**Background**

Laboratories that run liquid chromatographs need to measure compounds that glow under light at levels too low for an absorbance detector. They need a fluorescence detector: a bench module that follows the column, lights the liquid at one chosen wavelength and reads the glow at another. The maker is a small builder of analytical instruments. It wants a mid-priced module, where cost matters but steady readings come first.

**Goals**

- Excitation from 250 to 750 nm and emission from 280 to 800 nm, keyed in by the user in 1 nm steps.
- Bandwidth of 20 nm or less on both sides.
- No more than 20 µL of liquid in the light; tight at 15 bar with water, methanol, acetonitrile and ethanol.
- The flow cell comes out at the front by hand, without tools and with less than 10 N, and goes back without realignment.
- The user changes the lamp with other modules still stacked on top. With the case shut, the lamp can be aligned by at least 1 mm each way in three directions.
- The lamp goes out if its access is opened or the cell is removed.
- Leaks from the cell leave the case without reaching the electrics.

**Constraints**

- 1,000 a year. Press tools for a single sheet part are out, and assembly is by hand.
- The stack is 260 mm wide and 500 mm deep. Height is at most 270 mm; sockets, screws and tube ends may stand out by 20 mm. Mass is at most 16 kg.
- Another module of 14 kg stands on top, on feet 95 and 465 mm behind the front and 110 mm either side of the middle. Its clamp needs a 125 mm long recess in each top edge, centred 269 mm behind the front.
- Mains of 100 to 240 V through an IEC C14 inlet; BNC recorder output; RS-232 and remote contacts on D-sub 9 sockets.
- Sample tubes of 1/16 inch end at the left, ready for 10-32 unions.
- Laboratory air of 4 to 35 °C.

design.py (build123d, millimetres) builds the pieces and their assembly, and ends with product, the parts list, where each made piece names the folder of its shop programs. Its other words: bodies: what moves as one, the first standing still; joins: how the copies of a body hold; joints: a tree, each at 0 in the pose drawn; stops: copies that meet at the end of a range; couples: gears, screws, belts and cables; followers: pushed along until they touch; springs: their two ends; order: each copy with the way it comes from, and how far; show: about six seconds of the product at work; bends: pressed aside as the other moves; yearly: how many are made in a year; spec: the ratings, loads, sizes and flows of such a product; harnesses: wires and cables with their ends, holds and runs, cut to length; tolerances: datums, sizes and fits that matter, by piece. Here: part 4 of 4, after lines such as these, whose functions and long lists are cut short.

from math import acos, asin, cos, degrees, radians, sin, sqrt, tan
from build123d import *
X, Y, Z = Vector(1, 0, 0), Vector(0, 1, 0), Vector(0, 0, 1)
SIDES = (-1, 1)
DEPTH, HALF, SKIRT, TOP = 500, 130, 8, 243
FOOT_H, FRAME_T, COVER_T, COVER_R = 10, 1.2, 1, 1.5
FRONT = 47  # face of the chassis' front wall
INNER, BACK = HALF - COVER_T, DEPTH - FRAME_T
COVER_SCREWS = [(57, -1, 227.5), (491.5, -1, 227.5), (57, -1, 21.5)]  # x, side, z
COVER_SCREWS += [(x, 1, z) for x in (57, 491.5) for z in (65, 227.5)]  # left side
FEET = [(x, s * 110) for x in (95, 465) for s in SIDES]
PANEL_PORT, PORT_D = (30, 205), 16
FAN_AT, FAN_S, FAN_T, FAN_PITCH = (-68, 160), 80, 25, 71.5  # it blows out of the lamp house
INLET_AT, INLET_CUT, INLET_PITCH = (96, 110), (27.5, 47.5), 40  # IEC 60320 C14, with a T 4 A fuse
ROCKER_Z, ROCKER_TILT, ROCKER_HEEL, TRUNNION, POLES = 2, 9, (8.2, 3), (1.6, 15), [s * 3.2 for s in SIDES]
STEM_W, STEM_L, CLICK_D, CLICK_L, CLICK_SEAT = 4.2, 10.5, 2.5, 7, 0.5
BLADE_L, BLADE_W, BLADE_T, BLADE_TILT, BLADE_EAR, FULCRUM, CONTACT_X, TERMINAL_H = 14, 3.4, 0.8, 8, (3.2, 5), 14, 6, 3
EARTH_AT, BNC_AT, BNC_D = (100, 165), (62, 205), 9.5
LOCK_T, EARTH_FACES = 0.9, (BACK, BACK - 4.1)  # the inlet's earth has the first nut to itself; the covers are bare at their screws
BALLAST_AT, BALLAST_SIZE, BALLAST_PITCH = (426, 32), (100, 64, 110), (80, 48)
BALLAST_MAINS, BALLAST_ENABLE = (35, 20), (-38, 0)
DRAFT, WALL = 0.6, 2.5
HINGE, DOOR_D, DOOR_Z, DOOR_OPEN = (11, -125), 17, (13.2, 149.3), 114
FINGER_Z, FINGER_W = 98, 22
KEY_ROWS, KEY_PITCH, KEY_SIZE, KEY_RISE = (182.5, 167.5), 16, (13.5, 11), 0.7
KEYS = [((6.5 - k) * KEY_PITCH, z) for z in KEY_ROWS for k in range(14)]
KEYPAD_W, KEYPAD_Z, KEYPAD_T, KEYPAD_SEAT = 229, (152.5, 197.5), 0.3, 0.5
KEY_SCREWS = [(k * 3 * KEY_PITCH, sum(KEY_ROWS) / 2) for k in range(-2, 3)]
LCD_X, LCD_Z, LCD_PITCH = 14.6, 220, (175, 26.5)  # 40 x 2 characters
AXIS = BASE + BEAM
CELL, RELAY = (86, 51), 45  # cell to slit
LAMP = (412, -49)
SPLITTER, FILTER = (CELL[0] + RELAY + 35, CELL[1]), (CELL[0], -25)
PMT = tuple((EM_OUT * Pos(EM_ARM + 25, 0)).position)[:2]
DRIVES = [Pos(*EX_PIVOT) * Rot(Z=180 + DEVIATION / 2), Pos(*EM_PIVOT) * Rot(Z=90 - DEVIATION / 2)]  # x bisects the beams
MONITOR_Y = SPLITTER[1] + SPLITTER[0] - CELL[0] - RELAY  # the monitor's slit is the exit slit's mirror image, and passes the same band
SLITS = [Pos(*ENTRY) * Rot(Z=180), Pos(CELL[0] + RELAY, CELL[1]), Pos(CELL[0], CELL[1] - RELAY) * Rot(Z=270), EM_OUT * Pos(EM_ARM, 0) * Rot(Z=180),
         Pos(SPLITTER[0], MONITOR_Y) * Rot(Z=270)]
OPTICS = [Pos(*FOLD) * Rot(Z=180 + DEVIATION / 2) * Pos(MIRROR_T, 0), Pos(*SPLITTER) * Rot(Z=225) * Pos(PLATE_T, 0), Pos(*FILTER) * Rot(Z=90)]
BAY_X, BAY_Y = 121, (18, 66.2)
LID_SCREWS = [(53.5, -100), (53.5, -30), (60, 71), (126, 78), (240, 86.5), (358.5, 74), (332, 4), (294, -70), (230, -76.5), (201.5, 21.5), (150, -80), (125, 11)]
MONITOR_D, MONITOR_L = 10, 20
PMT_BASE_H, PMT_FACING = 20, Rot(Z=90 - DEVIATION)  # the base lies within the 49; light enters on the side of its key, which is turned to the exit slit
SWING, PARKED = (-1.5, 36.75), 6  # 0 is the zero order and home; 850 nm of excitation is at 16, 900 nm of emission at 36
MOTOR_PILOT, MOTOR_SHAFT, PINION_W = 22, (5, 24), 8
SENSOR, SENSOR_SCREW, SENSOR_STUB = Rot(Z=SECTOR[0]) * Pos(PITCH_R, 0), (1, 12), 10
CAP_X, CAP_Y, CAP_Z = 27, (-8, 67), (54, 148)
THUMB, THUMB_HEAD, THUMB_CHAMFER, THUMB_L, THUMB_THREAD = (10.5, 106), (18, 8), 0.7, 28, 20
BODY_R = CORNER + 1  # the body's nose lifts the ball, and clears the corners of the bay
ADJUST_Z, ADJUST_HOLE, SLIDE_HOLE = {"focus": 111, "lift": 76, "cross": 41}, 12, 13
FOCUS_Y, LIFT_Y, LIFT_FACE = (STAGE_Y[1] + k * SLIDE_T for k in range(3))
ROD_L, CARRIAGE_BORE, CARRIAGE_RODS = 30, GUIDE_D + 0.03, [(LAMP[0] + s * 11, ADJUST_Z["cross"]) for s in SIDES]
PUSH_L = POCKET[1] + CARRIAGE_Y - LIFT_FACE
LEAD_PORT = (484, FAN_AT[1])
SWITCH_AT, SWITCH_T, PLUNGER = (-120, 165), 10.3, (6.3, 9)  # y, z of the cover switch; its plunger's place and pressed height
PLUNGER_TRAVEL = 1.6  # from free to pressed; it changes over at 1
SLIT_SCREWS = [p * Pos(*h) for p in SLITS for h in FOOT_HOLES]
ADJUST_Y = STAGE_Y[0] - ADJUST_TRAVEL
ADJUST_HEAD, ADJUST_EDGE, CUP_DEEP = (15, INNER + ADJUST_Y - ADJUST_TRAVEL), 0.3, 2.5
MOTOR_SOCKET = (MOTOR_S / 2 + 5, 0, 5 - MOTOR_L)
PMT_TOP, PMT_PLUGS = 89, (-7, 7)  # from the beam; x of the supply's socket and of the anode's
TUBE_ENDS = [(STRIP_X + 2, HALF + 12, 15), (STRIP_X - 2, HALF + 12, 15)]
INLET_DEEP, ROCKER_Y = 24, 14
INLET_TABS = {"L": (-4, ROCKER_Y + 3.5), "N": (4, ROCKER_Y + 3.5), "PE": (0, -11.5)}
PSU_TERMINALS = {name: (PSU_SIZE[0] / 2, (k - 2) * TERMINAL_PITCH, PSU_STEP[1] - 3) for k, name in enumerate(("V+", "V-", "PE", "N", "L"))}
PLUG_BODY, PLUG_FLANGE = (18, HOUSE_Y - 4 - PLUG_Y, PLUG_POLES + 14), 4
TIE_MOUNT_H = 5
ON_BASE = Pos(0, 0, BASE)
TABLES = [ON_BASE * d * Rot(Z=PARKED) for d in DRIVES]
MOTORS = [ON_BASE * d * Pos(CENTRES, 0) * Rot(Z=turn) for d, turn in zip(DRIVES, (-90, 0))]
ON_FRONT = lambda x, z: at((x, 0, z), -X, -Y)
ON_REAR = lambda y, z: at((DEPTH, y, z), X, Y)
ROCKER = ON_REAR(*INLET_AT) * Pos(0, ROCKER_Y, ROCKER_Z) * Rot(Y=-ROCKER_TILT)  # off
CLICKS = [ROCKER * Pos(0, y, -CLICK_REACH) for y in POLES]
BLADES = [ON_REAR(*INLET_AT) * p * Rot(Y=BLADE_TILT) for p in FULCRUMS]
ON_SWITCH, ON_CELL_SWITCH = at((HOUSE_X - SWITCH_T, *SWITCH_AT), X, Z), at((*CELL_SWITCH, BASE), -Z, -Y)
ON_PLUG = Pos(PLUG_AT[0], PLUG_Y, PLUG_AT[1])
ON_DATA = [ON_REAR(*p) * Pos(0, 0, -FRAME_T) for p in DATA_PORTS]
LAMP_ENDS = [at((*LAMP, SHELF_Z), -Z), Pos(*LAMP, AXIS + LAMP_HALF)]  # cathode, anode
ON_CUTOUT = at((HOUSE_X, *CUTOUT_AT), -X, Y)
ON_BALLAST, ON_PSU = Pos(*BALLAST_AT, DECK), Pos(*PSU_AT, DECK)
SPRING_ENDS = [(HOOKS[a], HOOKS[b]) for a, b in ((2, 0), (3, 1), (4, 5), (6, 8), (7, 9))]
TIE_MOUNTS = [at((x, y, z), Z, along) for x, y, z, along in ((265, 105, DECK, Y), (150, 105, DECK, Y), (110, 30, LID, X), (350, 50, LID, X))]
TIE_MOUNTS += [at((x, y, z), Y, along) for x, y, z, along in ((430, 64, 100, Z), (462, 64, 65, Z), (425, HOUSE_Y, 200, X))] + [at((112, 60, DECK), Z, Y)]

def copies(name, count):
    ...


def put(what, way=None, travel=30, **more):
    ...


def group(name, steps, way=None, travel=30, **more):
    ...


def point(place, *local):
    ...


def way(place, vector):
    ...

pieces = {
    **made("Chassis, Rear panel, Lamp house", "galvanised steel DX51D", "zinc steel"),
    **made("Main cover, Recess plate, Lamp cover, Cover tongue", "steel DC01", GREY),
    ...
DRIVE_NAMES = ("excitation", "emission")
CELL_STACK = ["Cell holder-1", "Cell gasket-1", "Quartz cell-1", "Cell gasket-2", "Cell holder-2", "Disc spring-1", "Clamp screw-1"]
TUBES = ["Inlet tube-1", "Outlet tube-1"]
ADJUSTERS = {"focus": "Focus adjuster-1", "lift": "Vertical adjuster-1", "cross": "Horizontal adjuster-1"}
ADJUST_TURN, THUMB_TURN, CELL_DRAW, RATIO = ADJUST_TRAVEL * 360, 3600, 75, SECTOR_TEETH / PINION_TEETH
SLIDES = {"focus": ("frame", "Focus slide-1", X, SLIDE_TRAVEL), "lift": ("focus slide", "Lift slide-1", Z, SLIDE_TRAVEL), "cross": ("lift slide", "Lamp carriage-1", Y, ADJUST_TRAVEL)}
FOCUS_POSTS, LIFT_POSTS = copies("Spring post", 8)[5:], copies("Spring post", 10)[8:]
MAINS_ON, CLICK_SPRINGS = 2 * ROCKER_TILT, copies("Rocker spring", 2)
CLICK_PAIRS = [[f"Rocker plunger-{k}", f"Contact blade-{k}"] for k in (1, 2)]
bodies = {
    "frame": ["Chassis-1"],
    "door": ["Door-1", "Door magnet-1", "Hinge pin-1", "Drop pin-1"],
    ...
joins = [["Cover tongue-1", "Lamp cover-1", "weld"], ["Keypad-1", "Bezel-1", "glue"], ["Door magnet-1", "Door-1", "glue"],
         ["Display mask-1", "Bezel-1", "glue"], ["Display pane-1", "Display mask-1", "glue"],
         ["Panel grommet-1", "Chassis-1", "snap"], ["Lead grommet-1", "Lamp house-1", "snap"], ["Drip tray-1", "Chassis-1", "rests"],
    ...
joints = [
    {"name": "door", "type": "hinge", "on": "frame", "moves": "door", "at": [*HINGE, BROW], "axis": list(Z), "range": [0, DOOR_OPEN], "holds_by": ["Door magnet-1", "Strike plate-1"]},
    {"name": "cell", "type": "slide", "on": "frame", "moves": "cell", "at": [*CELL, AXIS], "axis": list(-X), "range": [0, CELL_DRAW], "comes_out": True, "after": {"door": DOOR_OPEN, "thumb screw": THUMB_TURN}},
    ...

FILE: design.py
stops = [{"joint": "door", "at": 0, "between": ["Door magnet-1", "Strike plate-1"]},
         {"joint": "door", "at": DOOR_OPEN, "between": ["Door-1", "Bezel-1"]},  # the hinge lugs bear about 45 N at the free edge against this stop
         {"joint": "cell", "at": 0, "between": ["Cell body-1", "Optical housing-1"]},
         *[{"joint": "mains", "at": a, "between": ["Mains rocker-1", "Mains inlet-1"]} for a in (0, MAINS_ON)]]
followers = [{"joint": "cell switch", "between": ["Switch plunger-1", "Cell cover-1"], "toward": 1},
             {"joint": "cell ball", "between": ["Plunger ball-1", "Cell body-1"], "toward": 1}]
couples, optics_steps = [], []
springs = [{"copy": copy, "from": [a, list(start)], "to": [b, list(end)]} for copy, (start, end), a, b in zip(
    [*copies("Return spring", 2), "Stage spring-1", *copies("Lift spring", 2)], SPRING_ENDS, ["frame"] * 3 + ["focus slide"] * 2, ["excitation table", "emission table", "focus slide"] + ["lift slide"] * 2)]
springs += [{"copy": f"Carriage spring-{k}", "from": ["lift slide", [x, LIFT_FACE + ROD_L, z]], "to": ["cross slide", [x, LIFT_FACE + ROD_L - PUSH_L, z]]} for k, (x, z) in enumerate(CARRIAGE_RODS, 1)]

for k, ((plunger, blade), coil, y, nose, seat) in enumerate(zip(CLICK_PAIRS, CLICK_SPRINGS, POLES, CLICKS, BLADES), 1):
    slider, seesaw = f"rocker plunger {k}", f"contact blade {k}"
    bodies |= {slider: [plunger], seesaw: [blade]}
    joints += [{"name": seesaw, "type": "hinge", "on": "frame", "moves": seesaw, "at": point(seat), "axis": way(seat, -Y), "range": [0, 2 * BLADE_TILT]},
               {"name": slider, "type": "slide", "on": "rocker", "moves": slider, "at": point(nose), "axis": way(nose, Z), "range": [0, 1]}]
    followers += [{"joint": seesaw, "between": [blade, "Mains rocker-1"], "pushed": True}, {"joint": slider, "between": [plunger, blade], "toward": -1}]
    springs.append({"copy": coil, "from": ["rocker", point(ROCKER, 0, y, CLICK_SEAT)], "to": [slider, point(nose, 0, 0, CLICK_L)]})

for kind, (on, rider, axis, travel) in SLIDES.items():
    joints += [{"name": f"{kind} adjuster", "type": "screw", "on": "frame", "moves": f"{kind} adjuster", "at": [LAMP[0], ADJUST_Y, ADJUST_Z[kind]], "axis": list(Y), "pitch": 1, "range": [-ADJUST_TURN, ADJUST_TURN]},
               {"name": kind, "type": "slide", "on": on, "moves": f"{kind} slide", "at": [LAMP[0], LIFT_Y, ADJUST_Z[kind]], "axis": list(axis), "range": [-travel, travel]}]
    followers.append({"joint": kind, "between": [rider, ADJUSTERS[kind]], "toward": -1})
    stops += [{"joint": f"{kind} adjuster", "at": s * ADJUST_TURN, "between": [ADJUSTERS[kind], seat]} for s, seat in zip(SIDES, ("Lamp cover-1", "Stage post-1"))]

for k, (name, table, motor_at) in enumerate(zip(DRIVE_NAMES, TABLES, MOTORS), 1):
    pair, grating_copy, swing = (2 * k - 1, 2 * k), f"{name.title()} grating-1", [a - PARKED for a in SWING]
    rings = [[f"Bearing {which} ring-{n}" for which in ("outer", "inner")] for n in pair]
    table_screws, motor_copies = [f"Table screw-{n}" for n in pair], [f"Motor shaft-{k}", f"Stepper motor-{k}"]
    bodies[f"{name} table"] = [f"{part}-{k}" for part in ("Grating shaft", "Shaft nut", "Sector gear", "Grating bracket", "Spring post")] + [grating_copy, *table_screws, rings[0][1], rings[1][1]]
    bodies[f"{name} pinion"] = [f"Motor shaft-{k}", f"Pinion-{k}"]
    joins += [[grating_copy, f"Grating bracket-{k}", "glue"], [f"Pinion-{k}", f"Motor shaft-{k}", "press"], *[[inner, f"Grating shaft-{k}", "glue"] for _, inner in rings]]
    joints += [{"name": f"{name} motor", "type": "hinge", "on": "frame", "moves": f"{name} pinion", "at": point(motor_at), "axis": list(-Z), "range": [a * RATIO for a in swing], "holds_by": motor_copies},
               {"name": f"{name} grating", "type": "hinge", "on": "frame", "moves": f"{name} table", "at": point(table), "axis": list(Z), "range": swing}]
    stops += [{"joint": f"{name} grating", "at": a, "between": [f"Sector gear-{k}", f"Stop pin-{n}"]} for a, n in zip(swing, pair)]
    couples.append({"follows": f"{name} grating", "drive": f"{name} motor", "ratio": 1 / RATIO, "between": [f"Sector gear-{k}", f"Pinion-{k}"]})
    optics_steps += [put(rings[0], Z, 65), put(rings[1], -Z),
                     *group(f"{name} motor", [put(motor_copies), put(f"Pinion-{k}", Z)], -Z), put(copies("Motor screw", 4 * k)[-4:], Z, 70),
                     *group(f"{name} table", [put(f"Grating shaft-{k}"), put(f"Sector gear-{k}", Z), put(f"Spring post-{k}", -Z), put(f"Grating bracket-{k}", Z), put(table_screws, Z, 40),
                                              put(grating_copy, way(table, X))], Z, 75),
                     put(f"Shaft nut-{k}", -Z), put(f"Return spring-{k}", Z, 60)]

# Earth and lamp nuts are put on loosely and tightened over their ring terminals, which lift them by 0.8
order = [
    put("Chassis-1"), put(copies("Foot", 4), -Z), put(copies("Foot screw", 4), -Z), put("Drip tray-1", -X, 90),
    *group("rear", [put("Rear panel-1"), put("Earth stud-1", X), *[put(f"Earth {part}-{k}", -X) for k in (1, 2) for part in ("washer", "nut")],
                    put(["Mains inlet-1", "Mains rocker-1", *CLICK_SPRINGS, *CLICK_PAIRS[0], *CLICK_PAIRS[1]], X, 40), put(copies("Inlet screw", 2), X),
                    put("Output socket-1", X), put("Socket washer-1", -X), put("Socket nut-1", -X), put(copies("Data socket", 2), -X), put(copies("Jack post", 4), X),
                    put(["Fan-1", "Fan rotor-1"], -X), put(copies("Fan screw", 4), X)], Z, 240),
    put(copies("Rear screw", 2), -Z),
    put(["Power supply-1", "Lamp supply-1", "Tie mount-1", "Tie mount-2", "Tie mount-8"], Z, 240), put(copies("Supply screw", 2) + copies("Lamp supply screw", 4), -Z), put(["Tie mount-5", "Tie mount-6"], Y, 10),
    *group("optics", [
        put("Optical housing-1"), put(["Ball plunger-1", "Plunger ball-1"], Y),
        put(copies("Stage pin", 2), -Y), put(copies("Stop pin", 4) + copies("Bracket pin", 6) + ["Spring post-3", "Spring post-4"] + copies("Home sensor", 2), Z, 70), put(copies("Sensor screw", 2), Z, 65), *optics_steps,
        put(copies("Slit", len(SLITS)), Z, 60), put(copies("Slit screw", len(SLIT_SCREWS)), Z, 65),
        *[step for k, (optic, place) in enumerate(zip(("Fold mirror-1", "Beam splitter-1", "Cut-off filter-1"), OPTICS), 1)
          for step in group(f"optic {k}", [put(f"Optic bracket-{k}"), put(optic, way(place, -X))], Z, 60)],
        put(copies("Bracket screw", 3), Z, 65), *group("condenser", [put("Lens tube-1"), put("Condenser-1", X)], X, 80), put("Monitor photodiode-1", Y), put(copies("Lock screw", 2), Z),
        *group("lid", [put("Optics lid-1"), put(copies("Board standoff", 4), -Z), put("Tube shield-1", Z), put("Socket O-ring-1", Z), put(copies("Shield screw", 3), Z, 50),
                       put("Lid seal-1", -Z), put(copies("Lid spacer", len(LID_SCREWS)), -Z)], Z),
        put(copies("Lid screw", len(LID_SCREWS)), Z, 50), put("Photomultiplier-1", Z, 100), put("Socket screw-1", way(PMT_FACING, -X)), put(["Tie mount-3", "Tie mount-4"], Z),
        *group("board", [put("Main board-1"), put("Amplifier can-1", Z)], Z), put(copies("Board screw", 4), Z),
        put(["Cell switch-1", "Switch plunger-1"], -Z), put(copies("Cell switch screw", 2), -Z), put(copies("Leg", 4), -Z), put("Drain tube-1", -Z)], path=[[2, 0, 0], [0, 0, 240]]),
    put(copies("Leg screw", 4), -Z), put("Panel grommet-1", -X), put("Cell seal-1", -X),
    *group("lamp house", [put("Lamp house-1"), put("Lead grommet-1", Y), put("Tie mount-7", Y), put(["Cover switch-1", "Thermal cut-out-1"], -X), put(copies("Switch screw", 2) + copies("Cut-out screw", 2), -X),
                          put("Switch washer-1", X), put("Switch nut-1", X)], Z, 240),
    put(copies("House screw", 2), -Z), put("House rear screw-1", X),
    *group("bezel", [put("Bezel-1"), put(["Keypad-1", "Display mask-1", "Strike plate-1"], -X), put(["Display pane-1", "Strike screw-1"], -X), put(["Key board-1", "Display-1"], X, 45),
                     put(copies("Key board screw", len(KEY_SCREWS)) + copies("Display screw", 4), X, 45)], -X, 50),
    put(copies("Bezel screw", 3), -X, 60),
    *group("cell", [put("Cell body-1"), put("Cell pin-1", -Z, 50), put("Cell lens-1", X), put("Cell lens-2", -Y, 40), *[put(copy, Z, 40) for copy in CELL_STACK], put(copies("Tube fitting", 2), -X),
                    put(TUBES, in_place="threaded"),
                    *group("cell cover", [put("Cell cover-1"), put("Cover spacer-1", -X), put(copies("Tube bush", 2), -X), put("Cell liner-1", X)], -X), put(copies("Cell cover screw", 2), Y)], -X, 125),
    put("Thumb screw-1", -X, 60),
    put("Hinge washer-1", -X), *group("door", [put("Door-1"), put("Door magnet-1", X)], -X), put("Hinge pin-1", -Z), put("Drop pin-1", path=[[0, 0, 17], [24, 0, 0], [0, -20, 0]]),
    put("Tubing cover-1", -Y), put("Tubing cover-2", Y),
    *group("cover", [put("Main cover-1"), *[put(f"Recess {part}-{k}", (0, -s, -0.3)) for part in ("plate", "filler") for k, s in enumerate(SIDES, 1)]], Z, 240),
    put(copies("Cover screw", 3), -Y), put(copies("Cover screw", len(COVER_SCREWS))[3:], Y),
    *group("lamp unit", [
        put("Stage post-1"), put("Spring post-5", Y), *group("focus slide", [put("Focus slide-1"), put(FOCUS_POSTS, Y)], Y), put(copies("Focus guide", 3), Y),
        *group("lift slide", [put("Lift slide-1"), put(LIFT_POSTS, Y)], Y), put(copies("Lift guide", 2), Y), put("Lamp carriage-1", Y), put(copies("Carriage spring", 2), Y),
        put(copies("Carriage guide", 2), Y, 40), put(list(ADJUSTERS.values()), -Y, 35), put(["Stage spring-1", *copies("Lift spring", 2)], Y),
        *group("shelf", [put("Lamp shelf-1"), put("Reflector bracket-1", Z), put("Reflector-1", -X), put(copies("Reflector screw", 2), Z, 90), put(copies("Reflector nut", 2), -Z)], Y),
        put(copies("Shelf screw", 2), Z, 120), put(copies("Plug pillar", 2), Y), put("Lamp plug-1", Y), put(copies("Plug screw", 2), Y, 75),
        put("Xenon lamp-1", Z), *[put(f"Lamp {part}-{k}", Z * s, 15) for k, s in enumerate(SIDES, 1) for part in ("washer", "nut")]], -Y, 160),
    put("Thumb screw-2", -Y, 40),
    *group("lamp cover", [put("Lamp cover-1"), put("Cover tongue-1", Y)], path=[[8.5, 0, 0], [0, -20, 0]]), put(copies("Lamp cover screw", 2), -Y),
]


# Wiring

def socket(ref, board="Main board-1"):
    return {"board": board, "ref": ref, "keyed": "label"}


def terminal(on, by, place, spot, out, row=None, **more):
    """A wire end on a bought unit, in that unit's own coordinates."""
    return {"on": on, "by": by, "at": point(place, *spot), "out": way(place, out), **({"row": way(place, row)} if row else {}), **more}


def terminals(on, by, place, spots, out):
    middle = sum(map(Vector, spots.values()), Vector()) / len(spots)
    return terminal(on, by, place, middle, out, pins={pin_name: point(place, *spot) for pin_name, spot in spots.items()})


def tie(k, **more):
    return {"tie": f"Tie mount-{k}", "at": point(TIE_MOUNTS[k - 1], 0, 0, TIE_MOUNT_H + 2.5), "along": way(TIE_MOUNTS[k - 1], X), **more}


def breakout(spot, along):
    return {"at": list(spot), "along": list(along)}


def cores(nets, start, end, size, colours, amps=0.05, first=1):
    """Wires from neighbouring pins of one end to the pins of another, counted from 1."""
    return [[net, f"{start}.{first + k}", f"{end}.{k + 1}", f"{size} {colour}", amps] for k, (net, colour) in enumerate(zip(nets.split(), colours.split()))]


def drive_harness(k, side, trunk, to_motor, to_sensor):
    coils = [[f"{side}_{net}", f"board.{n}", f"motor.{pin_number}", f"AWG24 {colour}", 0.6]
             for n, (net, pin_number, colour) in enumerate((("B2", 6, "blue"), ("B1", 3, "red"), ("A1", 1, "black"), ("A2", 4, "green")), 1)]
    return {"name": f"{DRIVE_NAMES[k - 1].title()} drive", "after": "Drain tube-1", "holds": {"tie": tie(k, after="Leg screw-4")},
            "ends": {"board": socket(f"J{k + 1}"), "motor": terminal(f"Stepper motor-{k}", "JST PH 6", MOTORS[k - 1], MOTOR_SOCKET, X, Y),
                     "home": terminal(f"Home sensor-{k}", "JST ZH 3", ON_BASE * DRIVES[k - 1] * SENSOR, (0, 0, 0), -Z, X)},
            "runs": [{"via": ["board", *trunk, "tie"], "cover": "ties"}, ["tie", *to_motor, "motor"], ["tie", *to_sensor, "home"]],
            "wires": coils + cores(f"FORK GND {side}_HOME", "board", "home", "AWG26", "orange grey white", first=5)}


def lamp_lead(name, side, out, run, kind, d, colour):
    """From the plug to a ring under the lamp's spring washer."""
    place = LAMP_ENDS[side > 0]
    return {"name": f"{name} lead", "after": "Lamp nut-2",
            "ends": {"plug": terminal("Lamp plug-1", "lead", ON_PLUG, (0, PLUG_BODY[1] - 10, side * PLUG_BODY[2] / 2), Z * side),
                     "lamp": terminal("Xenon lamp-1", "ring M4", Pos(place.position), (0, 0, 0), out, Z * side)},
            "runs": [["plug", *run, "lamp"]],
            "cables": [{"kind": kind, "d": d, "from": "plug", "to": "lamp", "cores": [[name.upper(), "1", "1", colour, 7.5]]}]}


def coax(name, ref, end, run):
    return {"name": name, "after": "Board screw-4", "ends": {"board": socket(ref), "detector": end}, "runs": [["board", *run, "detector"]],
            "cables": [{"kind": "coax RG178", "d": 1.8, "from": "board", "to": "detector"}]}


BUS, BUS_COLOURS, MAINS = "GND +5V SDA SCL", "black red white yellow", {"L": "brown", "N": "blue", "PE": "green-yellow"}
SWITCH_TABS = [((-9, -12, SWITCH_T / 2), -Y), ((18, -1.5, SWITCH_T / 2), X)]  # common, normally open
INLET_SPADES = {name: (*tab, -INLET_DEEP - 4) for name, tab in INLET_TABS.items()}
harnesses = [
    drive_harness(1, "EX", [205, [283, 100, 170], [275, 120, 120], [265, 122, 40]], [70, [255, 75, 25]], [80, [272, 80, 35]]),
    drive_harness(2, "EM", [230, [240, 100, 170], [190, 118, 110], [152, 122, 40]], [135, [160, 75, 20], [140, 25, 30]], [220, [165, 70, 20], [165, -20, 25], [145, -62, 40]]),
    {"name": "Cell switch", "after": "Drain tube-1", "holds": {"tie": tie(8, after="Leg screw-4")},
     "ends": {"board": socket("J13"), "common": terminal("Cell switch-1", "spade 4.8", ON_CELL_SWITCH, *SWITCH_TABS[0]), "contact": terminal("Cell switch-1", "spade 4.8", ON_CELL_SWITCH, *SWITCH_TABS[1])},
     "runs": [{"via": ["board", 290, [215, 95, 175], [140, 112, 150], [118, 110, 60], "tie"], "cover": "twisted"}, ["tie", 90, [105, 25, 50], "common"], ["tie", 160, [85, 15, 35], [75, -45, 45], "contact"]],
     "wires": [[net, f"board.{k}", f"{end}.1", "AWG22 violet", 0.02] for k, (net, end) in enumerate((("FEED", "common"), ("LOOP", "contact")), 1)]},
    {"name": "Photomultiplier", "after": "Board screw-4", "ends": {"board": socket("J4"), "tube": terminal("Photomultiplier-1", "JST XH 3", Pos(*PMT, AXIS), (PMT_PLUGS[0], 0, PMT_TOP), Z, Y)},
     "runs": [{"via": ["board", 150, [225, -8, 195], [190, -18, 228], "tube"], "cover": "braid"}], "wires": cores("PMT_12V GND HV_SET", "board", "tube", "AWG24", "red black yellow")},
    coax("Anode signal", "J14", terminal("Photomultiplier-1", "SMA", Pos(*PMT, AXIS), (PMT_PLUGS[1], 0, PMT_TOP), Z, Y), [110, [212, 28, 200], [198, 12, 232]]),
    coax("Monitor", "J5", terminal("Monitor photodiode-1", "lead", Pos(SPLITTER[0], MONITOR_Y, AXIS), (0, MONITOR_L, 0), Y), [170, [205, 70, 190], [178, 112, 165], [168, 124, 125]]),
    {"name": "Data", "after": "House rear screw-1", "holds": {"tie": tie(7)},
     "ends": {"serial": socket("J11"), "remote": socket("J12"), **{f"{name} socket": terminal(f"Data socket-{k}", "solder", ON_DATA[k - 1], (0, 0, -7), -Z, X, pitch=2.77) for k, name in enumerate(("serial", "remote"), 1)}},
     "runs": [["serial", 170, [300, 4, 200], [370, 2, 204], "tie", 80, [455, 8, 212], "serial socket"], ["remote", 150, [320, 6, 190], [370, 4, 200], "tie", 78, [455, 8, 197], "remote socket"]],
     "wires": [*[[net, f"serial.{k}", f"serial socket.{pin_number}", f"AWG26 {colour}", 0.02] for k, (net, pin_number, colour) in enumerate((("TXD", 2, "white"), ("RXD", 3, "green"), ("GND", 5, "black")), 1)],
               *cores("START ZERO MARK READY GND", "remote", "remote socket", "AWG26", "white green yellow orange black", 0.02)]},
    {"name": "Panel", "after": "Panel grommet-1", "ends": {"board": socket("J7"), "keys": socket("J1", "Key board-1")}, "holds": {"tie": tie(3)},
     "runs": [["board", 125, [195, 45, 170], [140, 32, 148], "tie", 200, [75, 30, 185], [FRONT, *PANEL_PORT], [34, 0, 185], [34, -35, 185], "keys"]], "wires": cores(BUS, "board", "keys", "AWG24", BUS_COLOURS, 0.2)},
    {"name": "Display", "after": "Display screw-4", "ends": {"keys": socket("J2", "Key board-1"), "display": terminal("Display-1", "Dupont 4", ON_FRONT(LCD_X, LCD_Z), (-50, 0, -5), -X, Y)},
     "runs": [["keys", 60, [32, 85, 205], "display"]], "wires": cores(BUS, "keys", "display", "AWG24", BUS_COLOURS, 0.2)},
    {"name": "Rear", "after": "House rear screw-1",
     "ends": {"power": socket("J1"), "trace": socket("J6"), "loop": socket("J8"), "air": socket("J9"),
              "supply": terminals("Power supply-1", "ferrule", ON_PSU, {str(k): PSU_TERMINALS[name] for k, name in enumerate(("V+", "V-"), 1)}, X),
              "output": terminal("Output socket-1", "solder", ON_REAR(*BNC_AT), (0, 0, -14), -Z, X, pitch=2),
              "fan": terminal("Fan-1", "lead", Pos(BACK, *FAN_AT), (LEAD_PORT[0] - BACK, FAN_S / 2 - 0.2, 0), Y, Z, pitch=2),
              "enable": terminal("Lamp supply-1", "JST XH 2", ON_BALLAST, (*BALLAST_ENABLE, BALLAST_SIZE[2] + 7), Z, Y),
              "cutout": terminals("Thermal cut-out-1", "spade 6.3", ON_CUTOUT, {str(k): (0, s * 5.5, 16) for k, s in enumerate(SIDES, 1)}, Z),
              "common": terminal("Cover switch-1", "spade 4.8", ON_SWITCH, *SWITCH_TABS[0]), "contact": terminal("Cover switch-1", "spade 4.8", ON_SWITCH, *SWITCH_TABS[1])},
     "holds": {"tie": tie(4), "back": breakout((440, 45, 205), X), "side": breakout((315, -70, 165), -Y)},
     "runs": [*[[plug, length, [333, y, 156], "tie"] for plug, length, y in (("power", 60, 58), ("trace", 45, 52), ("loop", 50, 45), ("air", 60, 38))],
              {"via": ["tie", 215, [370, 56, 144], [400, 80, 115], [462, 80, 55], "supply"], "cover": "sleeve"}, ["tie", 65, [372, 47, 148], "enable"],
              ["tie", 130, [372, 52, 150], [400, 50, 185], "back", 55, "output"], {"via": ["back", 120, [470, 30, 180], [LEAD_PORT[0], 8, LEAD_PORT[1]], "fan"], "cover": "sleeve"},
              ["tie", 185, [370, 45, 152], [370, 20, 175], [345, -10, 175], "side", 35, "cutout"], ["side", 60, "common"], ["side", 110, [335, -100, 215], "contact"]],
     "wires": [*cores("VIN GND", "power", "supply", "AWG22", "red black", 1.5), *cores("OUT GND", "trace", "output", "AWG24", "white black"), *cores("+12V GND", "air", "fan", "AWG24", "red black", 0.2),
               *[[net, start, end, "AWG22 violet", 0.02] for net, start, end in (("LOOP", "loop.1", "cutout.1"), ("COOL", "cutout.2", "common.1"), ("SHUT", "contact.1", "enable.1"), ("RETURN", "enable.2", "loop.2"))]]},
    {"name": "Mains", "after": "Tie mount-6",
     "ends": {"inlet": terminals("Mains inlet-1", "spade 4.8", ON_REAR(*INLET_AT), INLET_SPADES, -Z),
              **{name: terminal("Earth stud-1", "ring M4", Pos(x, *EARTH_AT), (0, 0, 0), out, -X) for name, x, out in zip(("stud", "bond"), EARTH_FACES, (-Z, -Y))},
              "supply": terminals("Power supply-1", "ferrule", ON_PSU, {name: PSU_TERMINALS[name] for name in MAINS}, X),
              "lamp": terminal("Lamp supply-1", "JST VH 3", ON_BALLAST, (*BALLAST_MAINS, BALLAST_SIZE[2] + 7), Z, Y)},
     "holds": {"fork": tie(5), "foot": tie(6)},
     "runs": [{"via": ["inlet", 80, [428, 90, 128], "fork"], "cover": "sleeve"}, {"via": ["fork", 54, [440, 74, 78], "foot", 70, [470, 90, 35], "supply"], "cover": "sleeve"},
              {"via": ["fork", 110, [440, 66, 155], "lamp"], "cover": "sleeve"}, ["fork", 120, [440, 85, 135], [475, 108, 143], "stud"], ["fork", 145, [440, 80, 160], [470, 72, 172], "bond"]],
     "wires": [*[[net, f"{'bond.1' if net == 'PE' else 'inlet.' + net}", end, f"0.75 mm2 {colour}", amps] for k, (net, colour) in enumerate(MAINS.items(), 1) for end, amps in ((f"supply.{net}", 0.4), (f"lamp.{k}", 2.5))],
               ["PE", "inlet.PE", "stud.1", f"0.75 mm2 {MAINS['PE']}"]]},
    lamp_lead("Cathode", -1, Vector(2, 1, 0).normalized(), [73, [455, -24, 38]], "1x1.5 silicone cable", 3.4, "black"),
    lamp_lead("Anode", 1, X, [105, [464, -26, 145], [450, -42, 166]], "1x1.5 silicone ignition cable 30 kV", 5, "red"),
]


# Use

def act(name, joint, end, grip, spot, by, curve):
    return {"act": name, "joint": joint, "from": 0, "to": end, "grip": grip, "at": list(spot), "hold": "Chassis-1", "by": by, "curve": curve, "source": "worked"}


GRAMS, CELL_BAR, BALL_RUN = 13900, 20, BAY_X - BODY_R - CELL[0]

acts = [
    act("switch on", "mains", MAINS_ON, "Mains rocker-1", point(ROCKER, 7, 0, 2.9), [*CLICK_SPRINGS, *CLICK_PAIRS], [[0, 3.6], [7.5, 2.6], [ROCKER_TILT, -0.2], [MAINS_ON, -1.3]]),
    {"act": "key press", "mate": "fingertip", "from": 0, "to": 0.4, "grip": "Keypad-1", "at": [KEYPAD_SEAT - KEYPAD_T - KEY_RISE, *KEYS[0]], "hold": "Chassis-1",
     "by": ["dome of the bought tact switch", "embossed overlay"], "curve": [[0, 0], [0.15, 0.5], [0.3, 2.5], [0.35, 1.2], [0.4, 3]], "source": "worked"},
    act("open the front", "door", DOOR_OPEN, "Door-1", (WALL, HALF - 3, FINGER_Z), ["Door magnet-1", ["Door magnet-1", "Strike plate-1"]], [[0, 14], [0.5, 2], [2, 0.1], [DOOR_OPEN, 0.1]]),
    act("undo the thumb screw", "thumb screw", THUMB_TURN, "Thumb screw-1", (CAP_X - THUMB_HEAD[1] / 2, THUMB[0], THUMB[1] + THUMB_HEAD[0] / 2),
        [["Thumb screw-1", "Cell cover-1"], ["Thumb screw-1", "Optical housing-1"]], [[0, 250], [30, 5], [THUMB_TURN, 3]]),
    act("draw the flow cell", "cell", CELL_DRAW, "Cell cover-1", (CAP_X + 8, CAP_Y[0], AXIS), ["Ball plunger-1", ["Plunger ball-1", "Cell body-1"], ["Cell body-1", "Optical housing-1"]],
        [[0, 3.5], [PLUNGER_TRAVEL, 4.5], [BALL_RUN, 4.5], [BALL_RUN + 3.5, 1.5], [CELL_DRAW, 1.5]]),
    act("focus the lamp with a screwdriver", "focus adjuster", ADJUST_TURN, "Focus adjuster-1", (LAMP[0] + 2.5, ADJUST_Y - ADJUST_HEAD[1] + CUP_DEEP, ADJUST_Z["focus"] + 2.5),
        ["Stage spring-1", ["Focus adjuster-1", "Focus slide-1"], ["Focus adjuster-1", "Stage post-1"]], [[0, 55], [ADJUST_TURN, 60]]),
    {"act": "lift", "mate": "detector module", "from": 0, "to": 100, "grip": "Chassis-1", "at": [DEPTH / 2, -INNER, FOOT_H], "by": ["weight"], "curve": [[0, GRAMS / 100], [100, GRAMS / 100]], "source": "worked"},
]
spec = {
    "size": [DEPTH + 14, 2 * HALF + 14, TOP], "grams": GRAMS, "volts": 230, "watts": 250, "bar": CELL_BAR, "range_c": [4, 35],
    "wetted": [*TUBES, *copies("Tube fitting", 2), *CELL_STACK[:5]], "meets": ["water", "methanol", "acetonitrile", "ethanol"], "mates": [["Cell holder-1", "M6 port"]],
    "flows": [{"of": "water", "bar": CELL_BAR, "in": list(Vector(TUBE_ENDS[0]) - Y / 2), "out": list(Vector(TUBE_ENDS[1]) - Y / 2), "bore": 0.25}],
    "work": [*[{"drive": f"{name} motor", "by": "motor", "out": f"{name} grating", "travel": SWING[1] - SWING[0], "newtons": 100, "rated": 420} for name in DRIVE_NAMES],
             *[{"drive": f"{kind} adjuster", "by": "hand", "out": kind, "travel": 2 * travel, "newtons": 5} for kind, (*_, travel) in SLIDES.items()]],
    "loads": [{"in": "Quartz cell-1", "bar": CELL_BAR}, *[{"on": "Main cover-1", "newtons": 40, "way": list(-Z), "at": [x, y, TOP]} for x, y in FEET]],  # a module stacked on top
    "acts": acts,
}

product = {
    "name": "HPLC fluorescence detector",
    "yearly": 1000,
    "pieces": pieces, "bodies": bodies, "joins": joins, "joints": joints, "stops": stops, "couples": couples, "followers": followers, "springs": springs,
    "bends": [[tube, other] for tube in TUBES for other in ("Bezel-1", "Tubing cover-2", "Door-1")] + [["Cell seal-1", "Cell cover-1"]],
    "order": order, "harnesses": harnesses, "spec": spec,
    "tolerances": {"Pinion": {"features": [{"at": [0, 0, PINION_W / 2], "size": "H6"}]}},
    "show": [{"move": {"mains": MAINS_ON}, "seconds": 0.4}, {"light": True, "seconds": 0.4}, {"move": {"door": DOOR_OPEN}, "seconds": 1.2},
             {"move": {"excitation motor": 250, "emission motor": 380, "fan": 1440}, "seconds": 2, "steady": True},
             {"move": {"focus adjuster": 360, "lift adjuster": -360, "cross adjuster": 360}, "seconds": 1}, {"move": {"door": 0}, "seconds": 1}],
}
